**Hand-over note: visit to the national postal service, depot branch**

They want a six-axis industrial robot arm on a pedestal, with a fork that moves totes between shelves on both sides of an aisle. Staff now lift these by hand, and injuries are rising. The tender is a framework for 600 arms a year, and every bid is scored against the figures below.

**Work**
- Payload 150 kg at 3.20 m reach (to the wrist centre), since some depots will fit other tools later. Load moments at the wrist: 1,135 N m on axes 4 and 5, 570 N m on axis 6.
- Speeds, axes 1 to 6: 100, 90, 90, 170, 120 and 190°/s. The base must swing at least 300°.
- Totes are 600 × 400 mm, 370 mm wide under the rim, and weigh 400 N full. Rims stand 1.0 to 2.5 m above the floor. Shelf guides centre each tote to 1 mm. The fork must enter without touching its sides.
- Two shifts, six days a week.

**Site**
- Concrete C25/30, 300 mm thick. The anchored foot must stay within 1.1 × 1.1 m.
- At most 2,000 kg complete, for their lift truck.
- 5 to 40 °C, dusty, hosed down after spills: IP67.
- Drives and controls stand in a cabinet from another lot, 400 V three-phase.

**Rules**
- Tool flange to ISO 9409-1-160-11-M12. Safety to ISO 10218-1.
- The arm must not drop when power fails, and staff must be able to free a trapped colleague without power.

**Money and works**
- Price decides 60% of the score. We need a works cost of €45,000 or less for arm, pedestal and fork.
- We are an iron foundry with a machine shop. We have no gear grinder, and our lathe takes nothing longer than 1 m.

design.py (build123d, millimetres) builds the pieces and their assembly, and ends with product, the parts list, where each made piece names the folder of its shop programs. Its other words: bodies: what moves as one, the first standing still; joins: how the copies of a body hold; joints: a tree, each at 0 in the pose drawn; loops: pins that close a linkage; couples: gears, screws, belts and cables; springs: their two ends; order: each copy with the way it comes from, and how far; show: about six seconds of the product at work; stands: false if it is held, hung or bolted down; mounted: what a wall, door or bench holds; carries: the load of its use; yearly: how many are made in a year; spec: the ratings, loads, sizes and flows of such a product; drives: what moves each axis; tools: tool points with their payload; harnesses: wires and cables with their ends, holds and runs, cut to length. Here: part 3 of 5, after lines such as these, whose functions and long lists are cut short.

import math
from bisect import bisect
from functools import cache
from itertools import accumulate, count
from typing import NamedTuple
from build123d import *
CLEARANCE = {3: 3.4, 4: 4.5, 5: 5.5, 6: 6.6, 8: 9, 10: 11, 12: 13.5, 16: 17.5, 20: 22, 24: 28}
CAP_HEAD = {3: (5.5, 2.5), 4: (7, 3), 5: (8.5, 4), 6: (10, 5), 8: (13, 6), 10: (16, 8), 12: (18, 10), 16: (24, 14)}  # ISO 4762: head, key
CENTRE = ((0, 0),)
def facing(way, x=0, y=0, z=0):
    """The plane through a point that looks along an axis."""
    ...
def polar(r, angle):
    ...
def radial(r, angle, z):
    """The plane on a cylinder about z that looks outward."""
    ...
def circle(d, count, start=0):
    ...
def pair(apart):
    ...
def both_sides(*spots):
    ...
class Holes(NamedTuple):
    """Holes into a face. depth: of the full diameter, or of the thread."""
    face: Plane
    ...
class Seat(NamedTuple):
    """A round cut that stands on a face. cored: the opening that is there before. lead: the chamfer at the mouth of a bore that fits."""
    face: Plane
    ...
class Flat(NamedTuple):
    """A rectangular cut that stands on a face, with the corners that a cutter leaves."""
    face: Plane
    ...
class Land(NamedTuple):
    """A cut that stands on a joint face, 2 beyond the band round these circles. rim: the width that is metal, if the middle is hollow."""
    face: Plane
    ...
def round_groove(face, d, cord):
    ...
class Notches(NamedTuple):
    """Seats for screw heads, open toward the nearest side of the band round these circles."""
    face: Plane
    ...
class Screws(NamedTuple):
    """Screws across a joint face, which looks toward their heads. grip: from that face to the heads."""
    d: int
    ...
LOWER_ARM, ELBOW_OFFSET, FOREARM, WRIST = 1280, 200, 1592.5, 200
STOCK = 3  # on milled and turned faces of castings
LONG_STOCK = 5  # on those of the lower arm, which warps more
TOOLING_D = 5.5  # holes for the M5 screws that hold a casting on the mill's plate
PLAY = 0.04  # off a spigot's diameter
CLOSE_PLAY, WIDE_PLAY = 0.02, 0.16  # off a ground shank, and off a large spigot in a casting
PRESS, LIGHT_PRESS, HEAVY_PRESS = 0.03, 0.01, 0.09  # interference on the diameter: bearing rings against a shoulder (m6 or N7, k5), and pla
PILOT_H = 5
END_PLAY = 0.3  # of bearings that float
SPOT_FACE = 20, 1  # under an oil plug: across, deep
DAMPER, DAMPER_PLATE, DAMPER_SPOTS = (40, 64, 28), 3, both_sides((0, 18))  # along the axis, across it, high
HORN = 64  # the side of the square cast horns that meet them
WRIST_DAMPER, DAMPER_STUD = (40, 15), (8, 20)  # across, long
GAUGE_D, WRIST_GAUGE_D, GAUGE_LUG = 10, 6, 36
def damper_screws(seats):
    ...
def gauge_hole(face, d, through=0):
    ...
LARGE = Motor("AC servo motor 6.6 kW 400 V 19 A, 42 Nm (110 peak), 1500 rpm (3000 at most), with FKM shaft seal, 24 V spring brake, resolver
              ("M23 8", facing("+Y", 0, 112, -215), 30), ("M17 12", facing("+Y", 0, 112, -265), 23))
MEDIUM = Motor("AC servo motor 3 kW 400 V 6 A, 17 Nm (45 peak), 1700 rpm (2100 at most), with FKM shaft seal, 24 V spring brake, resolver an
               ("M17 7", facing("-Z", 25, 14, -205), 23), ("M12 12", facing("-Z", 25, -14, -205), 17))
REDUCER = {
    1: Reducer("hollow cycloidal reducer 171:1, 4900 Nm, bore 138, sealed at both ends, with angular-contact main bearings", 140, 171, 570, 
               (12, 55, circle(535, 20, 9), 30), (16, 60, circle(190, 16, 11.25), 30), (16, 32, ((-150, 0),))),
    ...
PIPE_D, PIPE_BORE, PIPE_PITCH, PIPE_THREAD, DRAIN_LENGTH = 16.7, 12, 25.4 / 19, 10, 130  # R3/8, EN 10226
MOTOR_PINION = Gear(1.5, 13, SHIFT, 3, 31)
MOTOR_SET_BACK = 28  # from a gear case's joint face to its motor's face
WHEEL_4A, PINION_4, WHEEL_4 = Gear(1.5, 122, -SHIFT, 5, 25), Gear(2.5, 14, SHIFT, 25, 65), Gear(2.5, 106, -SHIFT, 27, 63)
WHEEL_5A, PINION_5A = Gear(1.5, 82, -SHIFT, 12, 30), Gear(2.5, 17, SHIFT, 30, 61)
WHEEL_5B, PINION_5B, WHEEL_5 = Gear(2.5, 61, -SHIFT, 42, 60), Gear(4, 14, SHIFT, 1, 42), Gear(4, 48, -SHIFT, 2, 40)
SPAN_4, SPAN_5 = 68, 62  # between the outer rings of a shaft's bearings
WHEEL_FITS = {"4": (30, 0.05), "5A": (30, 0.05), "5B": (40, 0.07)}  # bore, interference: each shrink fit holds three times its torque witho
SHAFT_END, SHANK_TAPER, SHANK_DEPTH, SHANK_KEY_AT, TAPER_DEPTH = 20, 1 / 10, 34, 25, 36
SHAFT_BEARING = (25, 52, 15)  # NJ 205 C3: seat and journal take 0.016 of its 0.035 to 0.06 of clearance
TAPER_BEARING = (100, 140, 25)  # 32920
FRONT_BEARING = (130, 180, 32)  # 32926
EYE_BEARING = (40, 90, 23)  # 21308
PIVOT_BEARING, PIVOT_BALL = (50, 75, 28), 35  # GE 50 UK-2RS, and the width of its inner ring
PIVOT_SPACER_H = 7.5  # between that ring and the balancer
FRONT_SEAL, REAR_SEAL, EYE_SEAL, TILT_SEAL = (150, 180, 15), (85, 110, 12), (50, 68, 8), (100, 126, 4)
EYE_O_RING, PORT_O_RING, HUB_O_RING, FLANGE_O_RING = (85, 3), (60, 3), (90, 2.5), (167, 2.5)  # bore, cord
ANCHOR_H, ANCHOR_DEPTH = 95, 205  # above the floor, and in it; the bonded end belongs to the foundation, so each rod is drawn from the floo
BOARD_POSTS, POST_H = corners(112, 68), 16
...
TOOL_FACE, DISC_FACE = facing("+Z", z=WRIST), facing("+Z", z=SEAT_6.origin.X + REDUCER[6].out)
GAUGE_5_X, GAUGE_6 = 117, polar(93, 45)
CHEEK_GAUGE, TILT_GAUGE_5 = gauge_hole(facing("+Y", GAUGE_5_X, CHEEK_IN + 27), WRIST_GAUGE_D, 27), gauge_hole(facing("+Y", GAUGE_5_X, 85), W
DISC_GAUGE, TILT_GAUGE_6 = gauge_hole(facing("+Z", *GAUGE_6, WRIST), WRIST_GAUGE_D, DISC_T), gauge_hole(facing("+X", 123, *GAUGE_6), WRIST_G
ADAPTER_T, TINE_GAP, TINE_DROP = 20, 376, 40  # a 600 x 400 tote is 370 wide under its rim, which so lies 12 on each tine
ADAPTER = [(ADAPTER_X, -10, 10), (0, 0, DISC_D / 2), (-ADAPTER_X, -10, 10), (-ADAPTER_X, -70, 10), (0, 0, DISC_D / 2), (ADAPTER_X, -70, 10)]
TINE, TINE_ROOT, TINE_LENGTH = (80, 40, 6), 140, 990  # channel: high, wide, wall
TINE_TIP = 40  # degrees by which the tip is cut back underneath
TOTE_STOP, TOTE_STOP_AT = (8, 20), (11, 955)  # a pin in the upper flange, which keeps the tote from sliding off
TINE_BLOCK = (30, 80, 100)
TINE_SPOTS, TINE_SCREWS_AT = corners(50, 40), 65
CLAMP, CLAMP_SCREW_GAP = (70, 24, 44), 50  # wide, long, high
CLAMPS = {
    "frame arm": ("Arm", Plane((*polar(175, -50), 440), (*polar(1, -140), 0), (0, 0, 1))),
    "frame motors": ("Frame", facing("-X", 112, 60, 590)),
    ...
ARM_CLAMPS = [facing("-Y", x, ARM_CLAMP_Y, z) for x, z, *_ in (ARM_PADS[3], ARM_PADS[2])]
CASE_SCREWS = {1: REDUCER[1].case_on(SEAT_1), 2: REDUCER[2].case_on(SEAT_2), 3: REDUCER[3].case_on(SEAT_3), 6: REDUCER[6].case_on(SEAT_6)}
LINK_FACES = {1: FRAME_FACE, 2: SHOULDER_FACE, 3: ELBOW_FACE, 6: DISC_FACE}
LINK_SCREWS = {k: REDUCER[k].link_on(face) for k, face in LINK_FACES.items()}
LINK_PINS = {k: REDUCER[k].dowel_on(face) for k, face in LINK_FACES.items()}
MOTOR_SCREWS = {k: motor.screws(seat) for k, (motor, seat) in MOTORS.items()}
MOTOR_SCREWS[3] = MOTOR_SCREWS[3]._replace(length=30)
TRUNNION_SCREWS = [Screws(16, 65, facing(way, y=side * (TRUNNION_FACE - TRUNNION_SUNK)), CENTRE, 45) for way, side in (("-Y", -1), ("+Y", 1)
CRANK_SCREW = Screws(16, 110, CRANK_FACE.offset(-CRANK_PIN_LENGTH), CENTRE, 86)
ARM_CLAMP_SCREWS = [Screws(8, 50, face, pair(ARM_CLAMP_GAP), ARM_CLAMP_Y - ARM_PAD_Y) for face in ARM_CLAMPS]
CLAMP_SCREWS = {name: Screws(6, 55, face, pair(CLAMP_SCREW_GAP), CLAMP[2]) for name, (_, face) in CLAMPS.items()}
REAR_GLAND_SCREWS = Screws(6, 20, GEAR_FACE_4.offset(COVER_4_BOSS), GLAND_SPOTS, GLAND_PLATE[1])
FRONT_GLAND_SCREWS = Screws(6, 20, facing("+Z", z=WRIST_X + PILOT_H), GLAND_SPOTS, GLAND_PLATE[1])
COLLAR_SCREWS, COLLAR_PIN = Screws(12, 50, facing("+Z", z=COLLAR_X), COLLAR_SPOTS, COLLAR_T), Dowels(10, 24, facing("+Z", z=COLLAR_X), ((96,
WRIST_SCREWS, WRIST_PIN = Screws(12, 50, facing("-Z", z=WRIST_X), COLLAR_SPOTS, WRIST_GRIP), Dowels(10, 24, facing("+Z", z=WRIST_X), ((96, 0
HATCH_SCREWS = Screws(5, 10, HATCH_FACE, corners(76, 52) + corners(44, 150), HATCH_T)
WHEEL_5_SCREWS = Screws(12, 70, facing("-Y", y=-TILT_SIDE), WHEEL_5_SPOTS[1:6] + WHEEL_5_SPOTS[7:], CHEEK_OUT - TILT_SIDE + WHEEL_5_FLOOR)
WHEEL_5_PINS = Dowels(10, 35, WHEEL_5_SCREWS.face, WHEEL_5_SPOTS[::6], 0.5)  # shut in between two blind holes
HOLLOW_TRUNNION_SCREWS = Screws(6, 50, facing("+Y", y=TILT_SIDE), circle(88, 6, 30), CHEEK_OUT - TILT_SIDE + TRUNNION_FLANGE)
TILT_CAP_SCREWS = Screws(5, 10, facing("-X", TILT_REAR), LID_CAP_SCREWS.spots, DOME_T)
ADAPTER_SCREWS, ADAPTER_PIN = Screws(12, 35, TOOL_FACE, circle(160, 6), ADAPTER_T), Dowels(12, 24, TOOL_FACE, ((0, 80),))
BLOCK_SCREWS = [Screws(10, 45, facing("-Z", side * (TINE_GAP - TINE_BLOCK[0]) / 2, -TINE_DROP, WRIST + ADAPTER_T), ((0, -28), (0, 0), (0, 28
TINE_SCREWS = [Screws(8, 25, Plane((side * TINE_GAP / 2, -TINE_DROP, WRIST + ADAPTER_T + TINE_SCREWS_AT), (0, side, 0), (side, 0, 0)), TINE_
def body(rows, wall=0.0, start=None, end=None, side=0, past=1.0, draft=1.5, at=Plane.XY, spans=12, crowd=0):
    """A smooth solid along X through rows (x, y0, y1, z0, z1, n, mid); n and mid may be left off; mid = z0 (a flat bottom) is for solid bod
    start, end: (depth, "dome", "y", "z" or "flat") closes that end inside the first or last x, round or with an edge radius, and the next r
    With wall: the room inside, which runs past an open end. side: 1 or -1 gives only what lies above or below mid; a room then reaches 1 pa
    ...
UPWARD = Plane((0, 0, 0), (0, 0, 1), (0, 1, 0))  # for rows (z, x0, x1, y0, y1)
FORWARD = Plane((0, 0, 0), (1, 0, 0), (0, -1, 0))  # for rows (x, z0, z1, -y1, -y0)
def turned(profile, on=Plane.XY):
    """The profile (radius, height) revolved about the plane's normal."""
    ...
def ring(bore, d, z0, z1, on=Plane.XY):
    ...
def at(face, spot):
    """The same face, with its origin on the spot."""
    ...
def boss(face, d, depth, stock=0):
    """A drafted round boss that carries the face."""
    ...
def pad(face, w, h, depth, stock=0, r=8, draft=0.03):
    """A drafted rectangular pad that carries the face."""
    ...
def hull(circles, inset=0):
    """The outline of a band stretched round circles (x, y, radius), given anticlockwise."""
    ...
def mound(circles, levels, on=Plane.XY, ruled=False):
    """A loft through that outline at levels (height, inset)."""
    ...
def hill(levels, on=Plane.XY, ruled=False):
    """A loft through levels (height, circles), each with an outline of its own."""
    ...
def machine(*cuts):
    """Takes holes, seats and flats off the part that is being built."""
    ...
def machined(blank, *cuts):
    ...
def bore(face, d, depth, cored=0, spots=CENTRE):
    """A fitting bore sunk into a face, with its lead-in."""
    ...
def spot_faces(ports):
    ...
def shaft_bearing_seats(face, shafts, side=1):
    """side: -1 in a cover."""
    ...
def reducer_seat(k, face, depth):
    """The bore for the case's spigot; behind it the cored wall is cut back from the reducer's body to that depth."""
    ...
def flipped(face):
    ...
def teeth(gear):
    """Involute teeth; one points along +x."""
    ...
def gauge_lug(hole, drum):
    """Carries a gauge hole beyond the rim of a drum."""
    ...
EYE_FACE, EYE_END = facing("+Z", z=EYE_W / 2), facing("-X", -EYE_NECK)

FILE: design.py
# Grease goes in by the groove of the bearing's outer ring, passes the rollers, and comes out beside the seal
GREASE_PORTS = [Holes(radial(EYE_R, 120, 0), CENTRE, 6, EYE_R - EYE_BEARING[1] / 2, "tap", True), Holes(radial(EYE_R - 0.2, -120, -14), CENTRE, 6, EYE_R - EYE_SEAL[1] / 2, "tap", True)]
GREASE_SCREW_SUNK = 1  # headless, and set with thread sealant: both ports swing past the lower arm's hub
EYE_CUTS = [Flat(facing("+Z", -17, 0, EYE_W / 2), 164, 128, STOCK), Flat(facing("-Z", -17, 0, -EYE_W / 2), 164, 128, STOCK), Flat(EYE_END, 76, 60, STOCK),
            bore(EYE_FACE, EYE_BEARING[1] - LIGHT_PRESS, (EYE_W + EYE_BEARING[2]) / 2, EYE_CORE), bore(facing("+Z", z=-EYE_BEARING[2] / 2), EYE_SEAL[1], 17, EYE_CORE),
            Holes(EYE_END, CENTRE, ROD_THREAD, ROD_STUD + 2.5, "tap", fine=ROD_PITCH), *GREASE_PORTS]


@cache
def eye_casting():
    with BuildPart() as part:
        with BuildSketch() as outline:
            Circle(EYE_R)
            Polygon((0, -38), (0, 38), (-EYE_NECK - STOCK, 28), (-EYE_NECK - STOCK, -28), align=None)
            fillet([v for v in outline.vertices() if -EYE_R < v.X < 0], 20)
            Circle(EYE_CORE / 2, mode=Mode.SUBTRACT)
        extrude(amount=EYE_W / 2 + STOCK, both=True, taper=1.5)
    return part.part


def make_rod_eye():
    return machined(eye_casting(), *EYE_CUTS)


EYE_COVER_R, EYE_COVER_T = (EYE_BEARING[1] - LIGHT_PRESS + HEAVY_PRESS) / 2, (EYE_W - EYE_BEARING[2]) / 2
EYE_COVER = [(EYE_SEAL[1] / 2, 0), (44, 0), (EYE_COVER_R, 1), (EYE_COVER_R, 4), (42.5, 4), (42.5, 8), (EYE_COVER_R, 8), (EYE_COVER_R, EYE_COVER_T),
             (EYE_SEAL[1] / 2 + 1, EYE_COVER_T), (EYE_SEAL[1] / 2, EYE_COVER_T - 1)]  # groove for an O-ring 85 x 3


def make_eye_cover():
    return turned(EYE_COVER)


CRANK_PIN_R, CRANK_STEP_R, PIN_R = ((d - CLOSE_PLAY) / 2 for d in (EYE_BEARING[0], CRANK_STEP, PIVOT_BEARING[0]))
CRANK_SHOULDER, CRANK_PIN_END = CRANK_SCREW.face.origin.Y - BALANCER_Y + EYE_BEARING[2] / 2, CRANK_PIN_LENGTH + 4
CRANK_SPACER_H = CRANK_SEAT.origin.Y - BALANCER_Y - EYE_BEARING[2] / 2
PIN_SHORT = 0.5  # each pin stays off the floor of its seat, so that its shoulder clamps the bearing's inner ring
PULLER_THREAD = Holes(facing("+Z", z=CRANK_PIN_END), CENTRE, 27, 16, "tap", fine=2)
CRANK_PIN = [(8.75, PIN_SHORT), (CRANK_PIN_R - 1.5, PIN_SHORT), (CRANK_PIN_R, 2), (CRANK_PIN_R, CRANK_SHOULDER), (CRANK_STEP_R - 1, CRANK_SHOULDER), (CRANK_STEP_R, CRANK_SHOULDER + 3),
             (CRANK_STEP_R, CRANK_PIN_END - 2), (CRANK_STEP_R - 2, CRANK_PIN_END), (PULLER_THREAD.drill / 2, CRANK_PIN_END), (PULLER_THREAD.drill / 2, CRANK_SCREW.grip), (8.75, CRANK_SCREW.grip)]
PIVOT_SHOULDER = TRUNNION_SUNK + PIVOT_SPACER_H + PIVOT_BALL
PIVOT_PIN = [(8.75, PIN_SHORT), (PIN_R - 0.5, PIN_SHORT), (PIN_R, 1), (PIN_R, PIVOT_SHOULDER), (29, PIVOT_SHOULDER), (29, 61), (28, 62),
             (13, 62), (13, TRUNNION_SCREWS[0].grip), (8.75, TRUNNION_SCREWS[0].grip)]


def make_crank_pin():
    return machined(turned(CRANK_PIN), PULLER_THREAD)


def make_pivot_pin():
    return turned(PIVOT_PIN)


def spacer_ring(pin_r, r, height):
    return [(pin_r + 0.06, 0), (r - 0.5, 0), (r, 1), (r, height - 1), (r - 0.5, height), (pin_r + 0.06, height)]


CRANK_SPACER, PIVOT_SPACER = spacer_ring(CRANK_PIN_R, CRANK_STEP_R, CRANK_SPACER_H), spacer_ring(PIN_R, 29, PIVOT_SPACER_H)


def make_crank_spacer():
    return turned(CRANK_SPACER)


def make_pivot_spacer():
    return turned(PIVOT_SPACER)


# ---------------------------------------------------------------- lower arm

@cache
def lower_arm_casting():
    ends = dict(start=(ARM_HUB_R, "z"), end=(ARM_TOP_R, "z"), at=UPWARD, draft=3, spans=30)
    with BuildPart() as room:
        add(body(ARM_ROOM, at=UPWARD))
        add([ring(0, 2 * ELBOW_R + 4, -20, ELBOW_RECESS[2][1], ELBOW_FACE), pad(flipped(BLOCK_3_FACE.offset(-72)), 200, 90, 36, r=20), *(pad(flipped(face), 116, 32, 30) for face in ARM_CLAMPS)], mode=Mode.SUBTRACT)
    with BuildPart() as part:
        add(body(ARM, **ends))
        with BuildSketch(facing("+X")):
            with BuildLine():
                ThreePointArc(*SCOOP)
                Polyline(SCOOP[2], (SCOOP[2][0], 1500), (SCOOP[0][0], 1500), SCOOP[0])
            make_face()
        extrude(amount=300, both=True, mode=Mode.SUBTRACT)
        lugs = CRANK_INNER_Y - CRANK_FACE.origin.Y
        add([boss(flipped(SHOULDER_FACE), 324, 110, LONG_STOCK), turned(ELBOW_DISC, ELBOW_FACE),
             mound([(*polar(CRANK, CRANK_ANGLE), 48), (-90, -5, 115)], [(0, 4), (lugs - 22, 0), (lugs - 3, 6)], facing("-Y", y=CRANK_INNER_Y), ruled=True), boss(CRANK_FACE, 70, 10),
             pad(Plane(HORN_2.location * Rot(Z=-HORN_2_ANGLE)), HORN - 1, HORN - 1, 66, r=10, draft=0.02), pad(BLOCK_3_FACE, BLOCK_3[0] - DAMPER[0] * BLOCK_DRAFT, BLOCK_3[1], 53, r=3, draft=BLOCK_DRAFT),
             *(pad(facing("-Y", x, ARM_PAD_Y, z), w, h, 18, r=12) for x, z, w, h in ARM_PADS)])
        add([turned(MOUTH, SHOULDER_FACE), turned(ELBOW_RECESS, ELBOW_FACE)], mode=Mode.SUBTRACT)
        add(room.part, mode=Mode.SUBTRACT)
        with BuildSketch(facing("-Y", y=BALANCER_Y)):  # the gap between the lugs, in which the eye swings
            with Locations((-220, -10)):
                Rectangle(220, 260)
            with Locations((0, 25)):
                Circle(ARM_HUB_R + 8, mode=Mode.SUBTRACT)
            with Locations(polar(CRANK, CRANK_ANGLE)):
                Circle(EYE_R + 4)
        extrude(amount=CRANK_GAP / 2, both=True, mode=Mode.SUBTRACT)
        add(ring(0, CRANK_STEP - 2, -4, STOCK, CRANK_SEAT))
    return part.part


ARM_FACES = [cut for k, d in ((2, 328), (3, 2 * ELBOW_R)) for cut in (Seat(flipped(LINK_FACES[k]), d, LONG_STOCK), bore(flipped(LINK_FACES[k]), REDUCER[k].pilot, PILOT_H + 1))]
ARM_SPOT_FACES = [Seat(screws.face.offset(screws.grip), CAP_HEAD[screws.d][0] + 2, LONG_STOCK, spots=screws.spots) for screws in (LINK_SCREWS[2], LINK_SCREWS[3])]
ARM_GATE = Flat(facing("+Y", 0, ARM_PARTING - 1, LOWER_ARM + ELBOW_R + 7), 96, 22, ELBOW_FACE.origin.Y - ARM_PARTING + LONG_STOCK + 1)  # the flat where the casting's gate was
ARM_TOOLING = [Holes(flipped(face), circle(100, 8, 22.5), TOOLING_D, 36, through=True) for face in (SHOULDER_FACE, ELBOW_FACE)]
ARM_TOOLING_HEADS = [holes._replace(d=18, depth=7, through=False) for holes in ARM_TOOLING]
CRANK_LAND = Seat(CRANK_SEAT, CRANK_STEP - 1, STOCK)
CRANK_BORES = [Seat(CRANK_FACE.offset(-40), CRANK_STEP, 40), Seat(CRANK_SCREW.face, EYE_BEARING[0], CRANK_SCREW.face.origin.Y - CRANK_SEAT.origin.Y)]
ARM_HOLES = [LINK_SCREWS[2].clear(), LINK_SCREWS[3].clear(), LINK_PINS[2].above(), LINK_PINS[3].above(), *(screws.tapped() for screws in damper_screws(DAMPERS_3)),
             CRANK_SCREW.tapped(), *(screws.clear() for screws in ARM_CLAMP_SCREWS), PAD_THREADS, gauge_hole(HORN_2, GAUGE_D), gauge_hole(BLOCK_3_FACE, GAUGE_D)]


def make_lower_arm():
    return machined(lower_arm_casting(), *ARM_FACES, *ARM_SPOT_FACES, ARM_GATE, *ARM_TOOLING, *ARM_TOOLING_HEADS, CRANK_LAND, *CRANK_BORES, *ARM_HOLES)


# ---------------------------------------------------------------- arm housing and axis 4

TUBE_AXIS = facing("+X", z=ELBOW_OFFSET)


@cache
def arm_housing_casting():
    with BuildPart() as oil_room:
        add(turned(OIL_ROOM, TUBE_AXIS))
        add(turned(DRUM_3, SEAT_3), mode=Mode.SUBTRACT)
    with BuildPart() as drum_room:
        add(turned(DRUM_3_ROOM, SEAT_3))
        add(ring(0, 162, -150, 150, TUBE_AXIS), mode=Mode.SUBTRACT)
    with BuildPart() as part:
        add([turned(BARREL, TUBE_AXIS), turned(DRUM_3, SEAT_3), mound(GEAR_CASE_4, [(-25, 5), (-19, 0), (STOCK, 0)], GEAR_FACE_4, ruled=True)])
        with BuildSketch(facing("-Y")):  # the rib under the barrel
            Polygon((100, -75), (270, 100), (100, 100), align=None)
        extrude(amount=10, both=True)
        add([pad(MOTOR_3_SEAT, 180, 180, 60, STOCK, 24), pad(MOTOR_4_SEAT, 126, 126, 8, STOCK, 14),
             *(mound([(x, z, 43), (0.6 * x, 0.6 * z, 46)], [(-56, 0), (-1, 1)], SEAT_3) for x, _, z in (horn.origin for horn in HORNS_3)),
             *(pad(horn, HORN, HORN, 10, 72, 10, 0) for horn in HORNS_3), gauge_lug(HOUSING_GAUGE_3, SEAT_3),
             *(pad(CLAMPS[name][1], CLAMP[0] + 4, CLAMP[1] + 6, depth) for name, depth in (("housing top", 22), ("housing side", 22), ("housing rear", 165))),
             *(boss(plug.face, 30, 28, SPOT_FACE[1]) for plug in OIL_PLUGS_3), boss(BARREL_LIFTING_THREAD.face, 32, 16)])
        add(oil_room.part, mode=Mode.SUBTRACT)
        add([turned(BARREL_ROOM, TUBE_AXIS), drum_room.part, ring(0, 44, -40, 10, MOTOR_4_SEAT), mound(GEAR_CASE_4, [(STOCK, -3), (40, -5)], GEAR_FACE_4, True)], mode=Mode.SUBTRACT)
    return part.part


BARREL_FACE = TUBE_AXIS.offset(BARREL_END)

ARM_HOUSING_CUTS = [
    Seat(SEAT_3, 333, STOCK, 274), *reducer_seat(3, SEAT_3, REDUCER[3].back + 4), CASE_SCREWS[3].tapped(), HOUSING_GAUGE_3.from_behind(), HOUSING_GAUGE_4,
    Flat(MOTOR_3_SEAT, 184, 184, STOCK), bore(MOTOR_3_SEAT, LARGE.pilot, PILOT_H, 80), MOTOR_SCREWS[3].tapped(),
    Land(GEAR_FACE_4, GEAR_CASE_4), bore(GEAR_FACE_4, TAPER_BEARING[1] - PRESS, TAPER_BEARING[2] + CONE_SUNK, 126), *shaft_bearing_seats(GEAR_FACE_4, (SHAFT_4,)),
    COVER_4_SCREWS._replace(spots=tuple(spot for spot in COVER_4_SCREWS.spots if spot not in HOUSING_TOOLING_X.spots)).tapped(), HOUSING_TOOLING_X, COVER_4_PINS.below(),
    Seat(BARREL_FACE, 220, STOCK, 174), bore(BARREL_FACE, FRONT_BEARING[1] - PRESS, BARREL_END - FRONT_BEARING_X, 166),
    Flat(MOTOR_4_SEAT, 128, 128, STOCK), bore(MOTOR_4_SEAT, MEDIUM.pilot, PILOT_H, 44), MOTOR_SCREWS[4].tapped(),
    *OIL_PLUGS_3, *map(spot_faces, OIL_PLUGS_3), BARREL_THREAD, BARREL_LIFTING_THREAD, HOUSING_TOOLING_Y, *(screws.tapped() for name, screws in CLAMP_SCREWS.items() if name.startswith("housing")),
]


def make_arm_housing():
    return machined(arm_housing_casting(), *ARM_HOUSING_CUTS)


JOINT = facing("-Z")  # the face by which a cover lies on its case
SHAFT_BOSS = 80  # round a shaft's bearing in a cover


def sunk(screws, case, height):
    """Seats and holes for a cover's screws."""
    return [Notches(facing("+Z", z=screws.grip), screws.spots, case, height - screws.grip), screws.clear(Plane.XY)]


def turned_over(circles):
    return [(x, -y, r) for x, y, r in reversed(circles)]


def under(spot, z):
    return facing("-Z", *spot, z)


def plug_bosses(ports):
    return [boss(under(spot, ports.face.origin.Z - ports.depth), 26, ports.depth) for spot in ports.spots]


@cache
def rear_cover_casting():
    with BuildPart() as part:
        add([mound(GEAR_CASE_4, COVER_4), turned([(0, 88), (88, 88), (78, COVER_4_BOSS + STOCK), (0, COVER_4_BOSS + STOCK)])])
        add(mound(GEAR_CASE_4, COVER_4_ROOM, ruled=True), mode=Mode.SUBTRACT)
        add([boss(under(SHAFT_4, SPAN_4), SHAFT_BOSS, 20, STOCK), boss(under((0, 0), REAR_SEAL_Z), 150, 6, STOCK), *plug_bosses(OIL_PLUGS_4)])
        add(turned([(0, 70), (50, 70), (48, 120), (0, 120)]), mode=Mode.SUBTRACT)
    return part.part


REAR_COVER_CUTS = [
    Land(JOINT, turned_over(GEAR_CASE_4), 22), Seat(under(SHAFT_4, SPAN_4), SHAFT_BOSS + 4, STOCK), *shaft_bearing_seats(under((0, 0), SPAN_4), [SHAFT_4], -1),
    Seat(under((0, 0), REAR_SEAL_Z), 154, STOCK, 96), bore(under((0, 0), REAR_SEAL_Z), *REAR_SEAL[1:], 96), COVER_4_PINS.above(Plane.XY),
    Seat(facing("+Z", z=COVER_4_BOSS), 164, STOCK, 96), REAR_GLAND_SCREWS.tapped(facing("+Z", z=COVER_4_BOSS)), *sunk(COVER_4_SCREWS, GEAR_CASE_4, 86), OIL_PLUGS_4, spot_faces(OIL_PLUGS_4),
]


def make_rear_cover():
    return machined(rear_cover_casting(), *REAR_COVER_CUTS)


def wheel_bore(z):
    """A point of the tube wheel's taper, so far from the gear case's joint face."""
    return (TUBE_WHEEL_BORE - TUBE_TAPER * (z - WHEEL_4.z0)) / 2, z


# The tube and its extension are drawn along z, at their distances from axis 3.
WHEEL_4_X = GEAR_FACE_4.origin.X
LOCKNUT_X = WHEEL_4_X - WHEEL_4.z1
TUBE_KEY = (10, 8, 28, WHEEL_4_X - 44)  # wide, high, long, middle
REAR_JOURNAL, FRONT_JOURNAL = (TAPER_BEARING[0] + LIGHT_PRESS) / 2, (FRONT_BEARING[0] + PRESS) / 2
WHEEL_SEAT = [(r + TUBE_WHEEL_FIT / 2, WHEEL_4_X - z) for r, z in map(wheel_bore, (WHEEL_4.z1 - 1, WHEEL_4.z0 - 3))]
LOCKNUT_RELIEF, NUT_RELIEF, CONE_X = LOCKNUT[0] / 2 - 1.5, NUT_THREAD / 2 - 1.15, WHEEL_4_X + CONE_SUNK  # DIN 76
TUBE_JOURNALS = [(41, TUBE_REAR), (REAR_SEAL[0] / 2, TUBE_REAR + 2), (REAR_SEAL[0] / 2, LOCKNUT_X - 18), (LOCKNUT[0] / 2, LOCKNUT_X - 16), (LOCKNUT[0] / 2, LOCKNUT_X - 3), (LOCKNUT_RELIEF, LOCKNUT_X - 3),
                 (LOCKNUT_RELIEF, LOCKNUT_X + 1), *WHEEL_SEAT, (NUT_RELIEF, CONE_X - NUT_H - 2), (NUT_THREAD / 2, CONE_X - NUT_H - 1), (NUT_THREAD / 2, CONE_X - 3), (NUT_RELIEF, CONE_X - 3),
                 (NUT_RELIEF, CONE_X + 1), (NUT_THREAD / 2, CONE_X + 1), (REAR_JOURNAL, CONE_X + 3), (REAR_JOURNAL, -100), (55, -90), (55, 232),
                 (FRONT_JOURNAL, FRONT_BEARING_X - 2), (FRONT_JOURNAL, FRONT_BEARING_X + FRONT_BEARING[2]), (74, FRONT_BEARING_X + FRONT_BEARING[2]),
                 (FRONT_SEAL[0] / 2, FRONT_BEARING_X + FRONT_BEARING[2] + 1), (FRONT_SEAL[0] / 2, BARREL_END + 2), (88, BARREL_END + 2)]
TUBE_FLANGE = [(90, 683), (108, 686), (COLLAR_R, 690)]
TUBE_MOUTH = [(COLLAR_SPIGOT / 2 + 1, COLLAR_X), (COLLAR_SPIGOT / 2, COLLAR_X - 1), (COLLAR_SPIGOT / 2, COLLAR_X - PILOT_H - 1), (TUBE_ROOM[-1][0], COLLAR_X - PILOT_H - 1)]
FOREARM_TUBE = [(TUBE_ROOM[0][0], TUBE_REAR), *TUBE_JOURNALS, *TUBE_SKIN, *TUBE_FLANGE, (COLLAR_R, COLLAR_X), *TUBE_MOUTH, *reversed(TUBE_ROOM)]
TUBE_HOLES = [COLLAR_SCREWS.tapped(through=32), COLLAR_PIN.below(), TUBE_GAUGE]
HATCH_CUTS = [Land(HATCH_FACE, HATCH), HATCH_GROOVE, HATCH_SCREWS.tapped()]


def key_seat(r, width, height, length, z):
    """The slot for a round-ended key on the +x side of a shaft."""
    with BuildPart() as part:
        with BuildSketch(facing("+X", r - 0.6 * height, 0, z)):
            SlotOverall(length, width, rotation=90)
        extrude(amount=height)
    return part.part


def tube_bosses():
    """The pads under the hatch and beside it, and the lug for the gauge pin."""
    with BuildPart() as part:
        add([mound(HATCH, [(-16, -1), (STOCK, 0)], HATCH_FACE), pad(facing("+X", GAUGE_4_R + 9, 0, TUBE_GAUGE.face.origin.Z - 9), 18, TUBE_GAUGE.depth - 0.5, 20, r=3)])
        with BuildSketch(Plane(TUBE_PAD_FACE.origin, (0, 0, 1), (1, 0, 0))):
            Trapezoid(TUBE_PAD[1] + 16, 14, 60, align=(Align.CENTER, Align.MAX))
        extrude(amount=TUBE_PAD[0] / 2, both=True, taper=2)
        add(ring(0, 2 * TUBE_SKIN[0][0] - 4, 0, COLLAR_X), mode=Mode.SUBTRACT)
    return part.part


def hatch_opening(reach=STOCK + 1):
    return mound(HATCH, [(-30, HATCH_RIM), (reach, HATCH_RIM)], HATCH_FACE)


def make_forearm_tube():
    with BuildPart() as part:
        add([turned(FOREARM_TUBE), tube_bosses()])
        add([hatch_opening(), key_seat(TUBE_WHEEL_BORE / 2, *TUBE_KEY)], mode=Mode.SUBTRACT)
        machine(*HATCH_CUTS, *TUBE_HOLES)
    return part.part


PRELOAD_NUT = [(NUT_THREAD / 2, 0), (NUT_D / 2 - 0.5, 0), (NUT_D / 2, 0.5), (NUT_D / 2, NUT_H - 0.5), (NUT_D / 2 - 0.5, NUT_H), (NUT_THREAD / 2, NUT_H)]
NUT_SPANNER_HOLES = [Holes(radial(NUT_D / 2, angle, NUT_H / 2), CENTRE, 8, 3) for angle in range(45, 360, 90)]  # hook spanner DIN 1810 B
NUT_SCREW_HOLES = [Holes(radial(NUT_D / 2, angle, NUT_H / 2), CENTRE, NUT_SET_SCREW[0], (NUT_D - NUT_THREAD) / 2, "tap", True) for angle in (0, 180)]


def make_preload_nut():
    return machined(turned(PRELOAD_NUT), *NUT_SPANNER_HOLES, *NUT_SCREW_HOLES)


HATCH_HOLES = HATCH_SCREWS.clear(Plane.XY)


def make_hatch():
    """Covers the hand hole in the tube."""
    with BuildPart() as part:
        with BuildSketch():
            add(Face(hull(HATCH)))
        extrude(amount=HATCH_T)
        machine(HATCH_HOLES)
    return part.part


SPIGOT_R = (COLLAR_SPIGOT - WIDE_PLAY) / 2
EXTENSION_ROOM = [(EXTENSION_R - EXTENSION_WALL, WRIST_X - 40), (55, WRIST_X - 20)]
FLANGE_NECK = [(COLLAR_R, -3), (COLLAR_R - 3, 0), (EXTENSION_R + 1, 0), (EXTENSION_R + 1, 8), (EXTENSION_R, 12)]  # from the back of a flange
EXTENSION = [(EXTENSION_R - EXTENSION_WALL, COLLAR_X - PILOT_H), (SPIGOT_R - 1, COLLAR_X - PILOT_H), (SPIGOT_R, COLLAR_X - PILOT_H + 1), (SPIGOT_R, COLLAR_X), (COLLAR_R - 1, COLLAR_X), (COLLAR_R, COLLAR_X + 1),
             *((r, COLLAR_X + COLLAR_T + z) for r, z in FLANGE_NECK), *((r, WRIST_X - WRIST_FLANGE_T - z) for r, z in reversed(FLANGE_NECK)), (COLLAR_R, WRIST_X - 1), (COLLAR_R - 1, WRIST_X),
             (SPIGOT_R, WRIST_X), (SPIGOT_R, WRIST_X + PILOT_H - 1), (SPIGOT_R - 1, WRIST_X + PILOT_H), (55, WRIST_X + PILOT_H), *reversed(EXTENSION_ROOM)]
EXTENSION_HOLES = [COLLAR_SCREWS.clear(flipped(COLLAR_SCREWS.face).offset(-COLLAR_T)), WRIST_SCREWS._replace(grip=WRIST_FLANGE_T).clear(flipped(WRIST_SCREWS.face).offset(-WRIST_FLANGE_T)),
                   COLLAR_PIN.above(), WRIST_PIN.below(), FRONT_GLAND_SCREWS.tapped()]
HEAD_WELLS = Seat(WRIST_SCREWS.face.offset(WRIST_GRIP), HEAD_WELL, WRIST_FLANGE_T - WRIST_GRIP, spots=COLLAR_SPOTS)


def make_forearm_extension():
    """The forearm is longer than the lathe, so it parts at its collar"""
    return machined(turned(EXTENSION), *FLANGE_GROOVES, *EXTENSION_HOLES, HEAD_WELLS)


# ---------------------------------------------------------------- spur gears of axes 4 and 5

SHAFT_KEY = (8, 7, 14)  # DIN 6885: wide, high, long
PINION_NECK = (16, 5)  # across, long: the hob runs out over it


def toothed(profile, gear):
    """A turned blank with teeth cut in its rim."""
    with BuildPart() as part:
        add(turned(profile))
        with BuildPart(mode=Mode.SUBTRACT):
            add(ring(0, 2 * gear.tip + 4, gear.z0, gear.z1))
            add(teeth(gear), mode=Mode.SUBTRACT)
    return part.part


def taper_shank(m):
    """From the screw's hole at its foot to just outside the motor's shaft."""
    r, foot = m.taper(SHANK_DEPTH)
    return [(CLEARANCE[m.draw_screw] / 2, foot), (r - 0.5, foot), m.taper(SHANK_DEPTH - 1), m.taper(-1)]


def shank_key_seat(m, set_back=0):
    r, z = m.taper(SHANK_KEY_AT)
    return key_seat(r, *m.key, z - set_back)


def motor_pinion_profile():
    shank, neck, gear = [(r, z - MOTOR_SET_BACK) for r, z in taper_shank(MEDIUM)], PINION_NECK[0] / 2, MOTOR_PINION
    return [*shank, (neck, gear.z0 - PINION_NECK[1]), (neck, gear.z0), (gear.tip, gear.z0), (gear.tip, gear.z1), (shank[0][0], gear.z1)]


def make_motor_pinion():
    with BuildPart() as part:
        add(toothed(motor_pinion_profile(), MOTOR_PINION))
        add(shank_key_seat(MEDIUM, MOTOR_SET_BACK), mode=Mode.SUBTRACT)
    return part.part


SHAFTS = {"4": (PINION_4, WHEEL_4A, SPAN_4), "5A": (PINION_5A, WHEEL_5A, SPAN_5), "5B": (PINION_5B, WHEEL_5B, SPAN_5)}


def pinion_shaft_profile(name):
    """A journal at each end; the wheel's seat on one side of the pinion."""
    pinion, wheel, span = SHAFTS[name]
    journal, width, seat, shoulder = (SHAFT_BEARING[0] + LIGHT_PRESS) / 2, SHAFT_BEARING[2], sum(WHEEL_FITS[name]) / 2, span - END_PLAY
    if wheel.z0 < pinion.z0:
        below, above = [(seat, 0), (seat, pinion.z0)], [(15, pinion.z1)]
    else:
        below, above = [(15, 0), (15, pinion.z0)], [(seat, pinion.z1), (seat, wheel.z1), (15, wheel.z1)]
    return [(0, 1 - width), (journal - 1, 1 - width), (journal, 2 - width), (journal, 0), *below, (pinion.tip, pinion.z0), (pinion.tip, pinion.z1), *above,
            (15, shoulder), (journal, shoulder), (journal, span + width - 2), (journal - 1, span + width - 1), (0, span + width - 1)]


def key_middle(name):
    return (SHAFTS[name][1].z0 + SHAFTS[name][1].z1) / 2


def pinion_shaft(name):
    with BuildPart() as part:
        add(toothed(pinion_shaft_profile(name), SHAFTS[name][0]))
        add(key_seat(WHEEL_FITS[name][0] / 2, *SHAFT_KEY, key_middle(name)), mode=Mode.SUBTRACT)
    return part.part


def make_pinion_shaft_4():
    return pinion_shaft("4")


def make_pinion_shaft_5a():
    return pinion_shaft("5A")


def make_pinion_shaft_5b():
    return pinion_shaft("5B")


def wheel_profile(name):
    gear, r = SHAFTS[name][1], WHEEL_FITS[name][0] / 2
    return [(r + 0.5, gear.z0), (gear.tip, gear.z0), (gear.tip, gear.z1), (r + 0.5, gear.z1), (r, gear.z1 - 0.5), (r, gear.z0 + 0.5)]


def keyway_reach(d, key):
    return d / 2 + 0.4 * key[1] + 0.3


def keyed_wheel(profile, gear, d, key):
    with BuildPart() as part:
        add(toothed(profile, gear))
        Box(keyway_reach(d, key), key[0], 200, align=(Align.MIN, Align.CENTER, Align.CENTER), mode=Mode.SUBTRACT)
    return part.part


def make_wheel_4():
    return keyed_wheel(wheel_profile("4"), WHEEL_4A, WHEEL_FITS["4"][0], SHAFT_KEY)


def make_wheel_5a():
    return keyed_wheel(wheel_profile("5A"), WHEEL_5A, WHEEL_FITS["5A"][0], SHAFT_KEY)


def make_wheel_5b():
    return keyed_wheel(wheel_profile("5B"), WHEEL_5B, WHEEL_FITS["5B"][0], SHAFT_KEY)


TUBE_WHEEL_TAPER = [wheel_bore(WHEEL_4.z1 - 1), wheel_bore(WHEEL_4.z0 + 1)]
TUBE_WHEEL = [(TUBE_WHEEL_BORE / 2 + 1, WHEEL_4.z0), (WHEEL_4.tip, WHEEL_4.z0), (WHEEL_4.tip, WHEEL_4.z1), (wheel_bore(WHEEL_4.z1)[0] + 1, WHEEL_4.z1), *TUBE_WHEEL_TAPER]


def make_tube_wheel():
    return keyed_wheel(TUBE_WHEEL, WHEEL_4, TUBE_WHEEL_BORE, TUBE_KEY)


HUB_END = facing("+Z", z=TILT_SIDE - CHEEK_OUT)  # where both trunnions meet the tilt body


def trunnion(spigot, shim=0):
    """From the spigot that centres it in the tilt body to the shoulder that preloads its bearing."""
    r, journal, z = (spigot - PLAY) / 2, (TAPER_BEARING[0] + PRESS) / 2, HUB_END.origin.Z
    return [(r - 0.5, z - 4), (r, z - 3.5), (r, z + shim), (journal - 1, z + shim), (journal, z + shim + 2), (journal, 0), (56, 0)]


TILT_WHEEL = [(0, HUB_END.origin.Z - 4), *trunnion(WHEEL_5_SPIGOT), (56, WHEEL_5.z0), (WHEEL_5.tip, WHEEL_5.z0), (WHEEL_5.tip, WHEEL_5.z1), (78, WHEEL_5.z1), (73, WHEEL_5_FLOOR), (0, WHEEL_5_FLOOR)]
TILT_WHEEL_HOLES = [WHEEL_5_SCREWS.clear(HUB_END), WHEEL_5_PINS.above(HUB_END)]


def make_tilt_wheel():
    return machined(toothed(TILT_WHEEL, WHEEL_5), *TILT_WHEEL_HOLES)


HOLLOW_TRUNNION = [(TRUNNION_BORE / 2, HUB_END.origin.Z - 4), *trunnion(TRUNNION_SPIGOT, SHIM[2]), (56, TRUNNION_FLANGE - 1), (55, TRUNNION_FLANGE), (TRUNNION_BORE / 2 + 3, TRUNNION_FLANGE), (TRUNNION_BORE / 2, TRUNNION_FLANGE - 3)]


def make_hollow_trunnion():
    return machined(turned(HOLLOW_TRUNNION), HOLLOW_TRUNNION_SCREWS.clear(HUB_END))


def make_shim():
    with BuildPart() as part:
        with BuildSketch():
            Circle(SHIM[1] / 2)
            Circle(SHIM[0] / 2, mode=Mode.SUBTRACT)
            with Locations(*HOLLOW_TRUNNION_SCREWS.spots):
                Circle(CLEARANCE[HOLLOW_TRUNNION_SCREWS.d] / 2, mode=Mode.SUBTRACT)
        extrude(amount=SHIM[2])
    return part.part


# ---------------------------------------------------------------- wrist

NECK_FACE = facing("-X", NECK_X)


def scoops(wall=0):
    """These let the tool disc swing to both ends."""
    ways = [seat.origin - seat.z_dir * seat.origin.dot(seat.z_dir) for seat in DAMPERS_5]
    return [ring(0, DISC_D + 16 + 2 * wall, WRIST - DISC_T - 8 - wall, WRIST + 80 + wall, Plane((0, 0, 0), z_dir=along)) for along in ways]


@cache
def wrist_housing_casting():
    with BuildPart() as room:
        add(body(WRIST_ROOM, at=FORWARD))
        add(scoops(8.5), mode=Mode.SUBTRACT)
    with BuildPart() as part:
        add([*(hill(half, GEAR_FACE_5) for half in WRIST_HALVES), body(WRIST_NECK, at=FORWARD), boss(CHEEK_GAUGE.face, 22, CHEEK_GAUGE.depth + 2)])
        with BuildSketch(), Locations((THROAT_X + 200, 0)):  # the fork
            RectangleRounded(400, 2 * CHEEK_IN, 20)
        extrude(amount=200, both=True, mode=Mode.SUBTRACT)
        add([pad(MOTOR_5_SEAT, MOTOR_5_POCKET, MOTOR_5_POCKET, 2, 230, 45, 0), turned([(0, 10), (77, 10), (77, -40), (92, -60), (92, -110), (80, -125), (0, -125)], NECK_FACE),
             pad(facing("+Y", -375, 130), 80, 100, 100, r=36, draft=0)], mode=Mode.SUBTRACT)
        add(room.part, mode=Mode.SUBTRACT)
        add(pad(MOTOR_5_SEAT, 130, 130, 6, STOCK, 20))
        with BuildSketch(facing("-Y")):  # the wedge that carries both dampers
            (x0, _, z0), (x1, _, z1) = sorted((DAMPERS_5[0].from_local_coords((0, v)) for v in (-22, 22)), key=lambda p: p.Z)
            Polygon(*both_sides((x0, z0), (x1, z1), (THROAT_X - 2, z1)), align=None)
        extrude(amount=WRIST_DAMPER[0] / 2, both=True)
        add(scoops(), mode=Mode.SUBTRACT)
        add([ring(0, 44, -40, 10, MOTOR_5_SEAT), ring(0, CHEEK_CORE, -250, 10, GEAR_FACE_5)], mode=Mode.SUBTRACT)
    return part.part


WRIST_CLAMP = Plane((-150, CHEEK_OUT, 0), (0, 0, 1), (0, 1, 0))
WRIST_CLAMP_SCREWS = Screws(6, 35, WRIST_CLAMP, pair(32), 24)
DAMPER_THREADS_5 = [Screws(*DAMPER_STUD, seat, CENTRE, 0).tapped() for seat in DAMPERS_5]
WRIST_HOUSING_CUTS = [
    Land(GEAR_FACE_5, GEAR_CASE_5), bore(GEAR_FACE_5, TAPER_BEARING[1] - PRESS, TAPER_BEARING[2], CHEEK_CORE), bore(GEAR_FACE_5.offset(-TAPER_BEARING[2]), TILT_SEAL[1], 5, CHEEK_CORE),
    *shaft_bearing_seats(GEAR_FACE_5, (SHAFT_5A, SHAFT_5B)), COVER_5_SCREWS.tapped(), COVER_5_PINS.below(),
    Land(CABLE_FACE, CABLE_CASE), bore(CABLE_FACE, TAPER_BEARING[1] - PRESS, TAPER_BEARING[2], CHEEK_CORE), bore(CABLE_FACE.offset(-TAPER_BEARING[2]), TILT_SEAL[1], 5, CHEEK_CORE),
    Flat(MOTOR_5_SEAT, 134, 134, STOCK), bore(MOTOR_5_SEAT, MEDIUM.pilot, PILOT_H, 44), MOTOR_SCREWS[5].tapped(), CABLE_COVER_SCREWS.tapped(), WRIST_CLAMP_SCREWS.tapped(),
    Seat(NECK_FACE, 230, STOCK, 154), bore(NECK_FACE, COLLAR_SPIGOT, PILOT_H + 1, 154), WRIST_SCREWS.tapped(NECK_FACE), WRIST_PIN.above(facing("+X", NECK_X)), *DAMPER_THREADS_5, CHEEK_GAUGE,
]


def make_wrist_housing():
    return machined(wrist_housing_casting(), *WRIST_HOUSING_CUTS)


@cache
def gear_cover_casting():
    top = COVER_5[-1][0]
    with BuildPart() as part:
        add([hill(COVER_5), turned(COVER_5_RING, facing("+Z", z=top)), boss(*COVER_5_PAD, 4), *(boss(at(OIL_PLUGS_5.face, spot), 24, 13, SPOT_FACE[1]) for spot in OIL_PLUGS_5.spots)])
        add(hill(COVER_5_ROOM, ruled=True) - plug_bosses(OIL_PLUGS_5), mode=Mode.SUBTRACT)
        add([boss(under(spot, SPAN_5), SHAFT_BOSS, 16, STOCK) for spot in (SHAFT_5A, SHAFT_5B)])
    return part.part


GEAR_COVER_CUTS = [Land(JOINT, GEAR_CASE_5, 22), Seat(under((0, 0), SPAN_5), SHAFT_BOSS + 4, STOCK, spots=(SHAFT_5A, SHAFT_5B)), *shaft_bearing_seats(under((0, 0), SPAN_5), (SHAFT_5A, SHAFT_5B), -1),
                   COVER_5_PINS.above(Plane.XY), *sunk(COVER_5_SCREWS, GEAR_CASE_5, 62), OIL_PLUGS_5, spot_faces(OIL_PLUGS_5)._replace(height=COVER_5[-1][0] - OIL_PLUGS_5.face.origin.Z)]


def make_gear_cover():
    return machined(gear_cover_casting(), *GEAR_COVER_CUTS)


@cache
def cable_cover_casting():
    with BuildPart() as part:
        add([mound(CABLE_CASE, CABLE_COVER), *(boss(at(TOOL_SOCKETS.face, spot), TOOL_SOCKET_BOSS, TOOL_BOSS_H + 2, STOCK) for spot in TOOL_SOCKETS.spots)])
        add([boss(at(READER_SCREWS.face, spot), READER_BOSS, TOOL_BOSS_H + 2, STOCK) for spot in READER_SCREWS.spots])
        add(mound(CABLE_CASE, CABLE_COVER_ROOM, ruled=True), mode=Mode.SUBTRACT)
    return part.part


CABLE_COVER_CUTS = [Land(JOINT, CABLE_CASE, 22), CABLE_COVER_GROOVE, *sunk(CABLE_COVER_SCREWS, CABLE_CASE, 58), Seat(TOOL_SOCKETS.face, TOOL_SOCKET_BOSS + 4, STOCK, spots=TOOL_SOCKETS.spots), TOOL_SOCKETS,
                    Seat(READER_SCREWS.face, SPOT_FACE[0], STOCK, spots=READER_SCREWS.spots), READER_SCREWS.tapped()]


def make_cable_cover():
    return machined(cable_cover_casting(), *CABLE_COVER_CUTS)


@cache
def tilt_body_casting():
    with BuildPart() as part:
        add([boss(WHEEL_5_SCREWS.face, 118, 50, STOCK), boss(HOLLOW_TRUNNION_SCREWS.face, 118, 50, STOCK)])
        add(ring(0, 140, -100, 100, facing("+X")), mode=Mode.SUBTRACT)
        add([turned(TILT_SKIN, facing("+X")), boss(facing("+Y", y=-54), 96, 20), pad(facing("+Z", TILT_GAUGE_6.face.origin.X - 9, GAUGE_6[0], GAUGE_6[1] + 9), TILT_GAUGE_6.depth - 0.5, 18, 38, r=3)])
        add(ring(0, TRUNNION_BORE, -50, 10, HOLLOW_TRUNNION_SCREWS.face), mode=Mode.SUBTRACT)
    return part.part


HUB_GROOVE = round_groove(WHEEL_5_SCREWS.face, *HUB_O_RING)  # keeps in the oil that creeps along the wheel's screws
TILT_BODY_CUTS = [
    Seat(SEAT_6, 174, STOCK, 130), bore(SEAT_6, REDUCER[6].body_d, 18, 130), CASE_SCREWS[6].tapped(), Seat(TILT_CAP_SCREWS.face, 162, STOCK, 134), TILT_CAP_SCREWS.tapped(),
    Seat(WHEEL_5_SCREWS.face, 122, STOCK), bore(WHEEL_5_SCREWS.face, WHEEL_5_SPIGOT, PILOT_H), WHEEL_5_SCREWS.tapped(), WHEEL_5_PINS.below(), HUB_GROOVE,
    Seat(HOLLOW_TRUNNION_SCREWS.face, 122, STOCK, TRUNNION_BORE), bore(HOLLOW_TRUNNION_SCREWS.face, TRUNNION_SPIGOT, PILOT_H, TRUNNION_BORE), HOLLOW_TRUNNION_SCREWS.tapped(), TILT_GAUGE_5, TILT_GAUGE_6,
]


def make_tilt_body():
    return machined(tilt_body_casting(), *TILT_BODY_CUTS)


DISC_BACK = DISC_FACE.origin.Z

TOOL_DISC = [(REDUCER[6].pilot / 2 + 0.5, DISC_BACK), (62, DISC_BACK), (68, WRIST - DISC_T), (DISC_D / 2 - 1, WRIST - DISC_T), (DISC_D / 2, WRIST - DISC_T + 1), (DISC_D / 2, WRIST - 1), (DISC_D / 2 - 1, WRIST),
             (DISC_CENTRING / 2 + 1, WRIST), (DISC_CENTRING / 2, WRIST - 1), (DISC_CENTRING / 2, WRIST - DISC_RECESS), (REDUCER[6].pilot / 2, WRIST - DISC_RECESS), (REDUCER[6].pilot / 2, DISC_BACK + 0.5)]
TOOL_DISC_HOLES = [LINK_SCREWS[6].clear(), LINK_PINS[6].above(through=LINK_SCREWS[6].grip), ADAPTER_SCREWS._replace(spots=DISC_THREADS).tapped(through=DISC_T), ADAPTER_PIN.below(through=DISC_T), DISC_GAUGE]


def make_tool_disc():
    return machined(turned(TOOL_DISC), *TOOL_DISC_HOLES)


# ---------------------------------------------------------------- fork

ADAPTER_CUTS = [bore(flipped(Plane.XY), DISC_CENTRING, 6, 84), ADAPTER_SCREWS.clear(Plane.XY), ADAPTER_PIN.above(Plane.XY, ADAPTER_T), *(screws.clear(facing("+Z", screws.face.origin.X, -TINE_DROP)) for screws in BLOCK_SCREWS)]


def make_fork_adapter():
    with BuildPart() as part:
        with BuildSketch():
            add(Face(hull(ADAPTER)))
            Circle(42, mode=Mode.SUBTRACT)
        extrude(amount=ADAPTER_T)
        machine(*ADAPTER_CUTS)
    return part.part


CENTRING_R = DISC_CENTRING / 2 - PLAY
CENTRING_RING = [(47, -DISC_RECESS), (CENTRING_R - 0.8, -DISC_RECESS), (CENTRING_R, 0.8 - DISC_RECESS), (CENTRING_R, 5), (CENTRING_R - 0.8, 5.8), (47, 5.8)]


def make_centring_ring():
    return turned(CENTRING_RING)


# Tine and block are each drawn from their root, on the face between them.
BLOCK_HOLES = [TINE_SCREWS[0].tapped(facing("+X", z=TINE_SCREWS_AT), TINE_BLOCK[0]), BLOCK_SCREWS[0].tapped(facing("-Z", -TINE_BLOCK[0] / 2))]
TINE_HOLES = TINE_SCREWS[0].clear(facing("+X", z=TINE_SCREWS[0].face.origin.Z - TINE_ROOT))


def make_tine_block():
    with BuildPart() as part:
        Box(*TINE_BLOCK, align=(Align.MAX, Align.CENTER, Align.MIN))
        machine(*BLOCK_HOLES)
    return part.part


def tote_stop_hole(up):
    return Holes(facing("+Y" if up > 0 else "-Y", TOTE_STOP_AT[0], up * TINE[0] / 2, TOTE_STOP_AT[1]), CENTRE, TOTE_STOP[0], TINE[2], "ream", True)


def tine(up):
    """up: the way along y that its upper flange lies."""
    high, wide, wall = TINE
    with BuildPart() as part:
        with BuildSketch():
            Rectangle(wide, high, align=(Align.MIN, Align.CENTER))
            with Locations((wall, 0)):
                Rectangle(wide, high - 2 * wall, align=(Align.MIN, Align.CENTER), mode=Mode.SUBTRACT)
        extrude(amount=TINE_LENGTH + high)
        split(bisect_by=Plane.XY.offset(TINE_LENGTH).rotated((up * TINE_TIP, 0, 0)), keep=Keep.BOTTOM)
        machine(TINE_HOLES, tote_stop_hole(up))
    return part.part


def make_left_tine():
    return tine(1)


def make_right_tine():
    return tine(-1)


def fitted_length(name):
    return SPRING_SEAT - SPRING_STEPS[name] - STROKE


def coil_spring(name):
    wire, outside = SPRINGS[name][:2]
    return ring(outside - 2 * wire, outside, 0, fitted_length(name))


def make_outer_spring():
    return coil_spring("Outer")


def make_middle_spring():
    return coil_spring("Middle")


def make_inner_spring():
    return coil_spring("Inner")


# ---------------------------------------------------------------- standard parts

def hexagon(across_flats, z0, z1):
    with BuildPart() as part:
        with BuildSketch(facing("+Z", z=z0)):
            RegularPolygon(across_flats / 2, 6, major_radius=False)
        extrude(amount=z1 - z0)
    return part.part


def combined(solids, hollows=()):
    with BuildPart() as part:
        add(solids)
        if hollows:
            add(hollows, mode=Mode.SUBTRACT)
    return part.part


def shank(d, length):
    return [(0, -length), (d / 2 - 0.5, -length), (d / 2, 0.5 - length), (d / 2, 0)]


@cache
def cap_screw(d, length):
    head, key = CAP_HEAD[d]
    return combined(turned([*shank(d, length), (head / 2, 0), (head / 2, 0.9 * d), (0.44 * head, d), (0, d)]), hexagon(key, 0.45 * d, d))


@cache
def button_screw(d, length):
    return combined(turned([*shank(d, length), (0.9 * d, 0), (0.9 * d, 0.1 * d), (0.72 * d, 0.36 * d), (0.38 * d, 0.55 * d), (0, 0.55 * d)]), hexagon(0.6 * d, 0.2 * d, d))


def set_screw(d, length):
    return combined(turned([*shank(d, length), (0, 0)]), hexagon(d / 2, -0.4 * d, 0))


def hex_bolt(d, length):
    return combined([turned([*shank(d, length), (0, 0)]), hexagon(1.5 * d, 0, 0.625 * d)])


@cache
def dowel(d, length):
    return turned([(0, 0), (0.4 * d, 0), (d / 2, d / 10), (d / 2, length - d / 10), (0.4 * d, length), (0, length)])


def diamond_pin(d, length):
    """Its lower half is round, and is pressed in. Of the upper half two lands are left, on the y axis."""
    with BuildSketch() as lands:
        Circle((d - CLOSE_PLAY) / 2)
        Polygon(*both_sides((0.38 * d, 0), (0, 0.7 * d), (-0.38 * d, 0)), align=None, mode=Mode.INTERSECT)
    with BuildPart() as part:
        add(dowel(d + PRESS, length))
        with BuildSketch(facing("+Z", z=length / 2 - 0.5)):
            Circle(d)
            add(lands.sketch, mode=Mode.SUBTRACT)
        extrude(amount=length, mode=Mode.SUBTRACT)
    return part.part


def anchor_rod():
    return turned([(0, -ANCHOR_H), (10, -ANCHOR_H), (10, -1.5), (8.5, 0), (0, 0)])


def lifting_eye():
    with BuildPart() as part:
        add(turned([*shank(16, 24), (17.5, 0), (15, 10), (0, 10)]))
        with Locations((0, 0, 31)):
            Torus(24.5, 7, rotation=(90, 0, 0))
    return part.part


def oil_plug():
    """With its sealing washer."""
    return combined(turned([*shank(12, 10.5), (8.5, 0), (8.5, 4.5), (0, 4.5)]), hexagon(6, -2.5, 4.5))


def drain_cap():
    return combined(hexagon(22, 0, PIPE_THREAD + 6), ring(0, PIPE_D, 0, PIPE_THREAD + 2))


def locknut():
    with BuildPart() as part:
        add(ring(*LOCKNUT[:2], 0, LOCKNUT[2]))
        with PolarLocations(LOCKNUT[1] / 2, 4):
            Box(8, 10, 40, mode=Mode.SUBTRACT)
    return part.part


def key(width, height, length):
    return key_seat(0, width, height, length, 0)


def race(size, outer):
    """One ring of a rolling bearing; the rollers are drawn with the outer one."""
    d, outside, width = size
    parting = d + 0.32 * (outside - d)
    return ring(parting + 0.06, outside, 0, width) if outer else ring(d, parting, 0, width)


def pivot_ball():
    d, outside, width = PIVOT_BEARING
    return ring(d, d + 0.32 * (outside - d), (width - PIVOT_BALL) / 2, (width + PIVOT_BALL) / 2)


def lip_seal(d, outside, width):
    """Drawn free: its lip reaches into the shaft, and its rubber rim into the bore."""
    r, rim = d / 2 - 0.5, outside / 2 + 0.15
    return turned([(r, 0), (r + 2, 0), (r + 2, 0.6 * width), (rim - 2, 0.6 * width), (rim - 2, 0), (rim, 0), (rim, width), (r, width)])


def o_ring(d, cord):
    with BuildPart() as part:
        Torus((d + cord) / 2, cord / 2)
    return part.part


def cord_in(groove):
    path = hull(groove.circles)
    with BuildPart() as part:
        with BuildSketch(Plane(path @ 0, z_dir=path % 0)):
            Circle(groove.cord / 2)
        sweep(path=path)
    return part.part


def damper():
    wells = Seat(facing("+Z", z=DAMPER_PLATE), 11, DAMPER[2] - DAMPER_PLATE, spots=DAMPER_SPOTS)
    return machined(pad(Plane.XY, *DAMPER[:2], 0, DAMPER[2], 4, 0), wells, damper_screws([Plane.XY])[0].clear())


def wrist_damper():
    r, length = WRIST_DAMPER[0] / 2, WRIST_DAMPER[1]
    return turned([*shank(*DAMPER_STUD), (r, 0), (r, length - 2), (r - 2, length), (0, length)])


def standoff():
    return combined(ring(0, STANDOFF_D, 0, POST_H), ring(0, 3, POST_H - 8, POST_H))
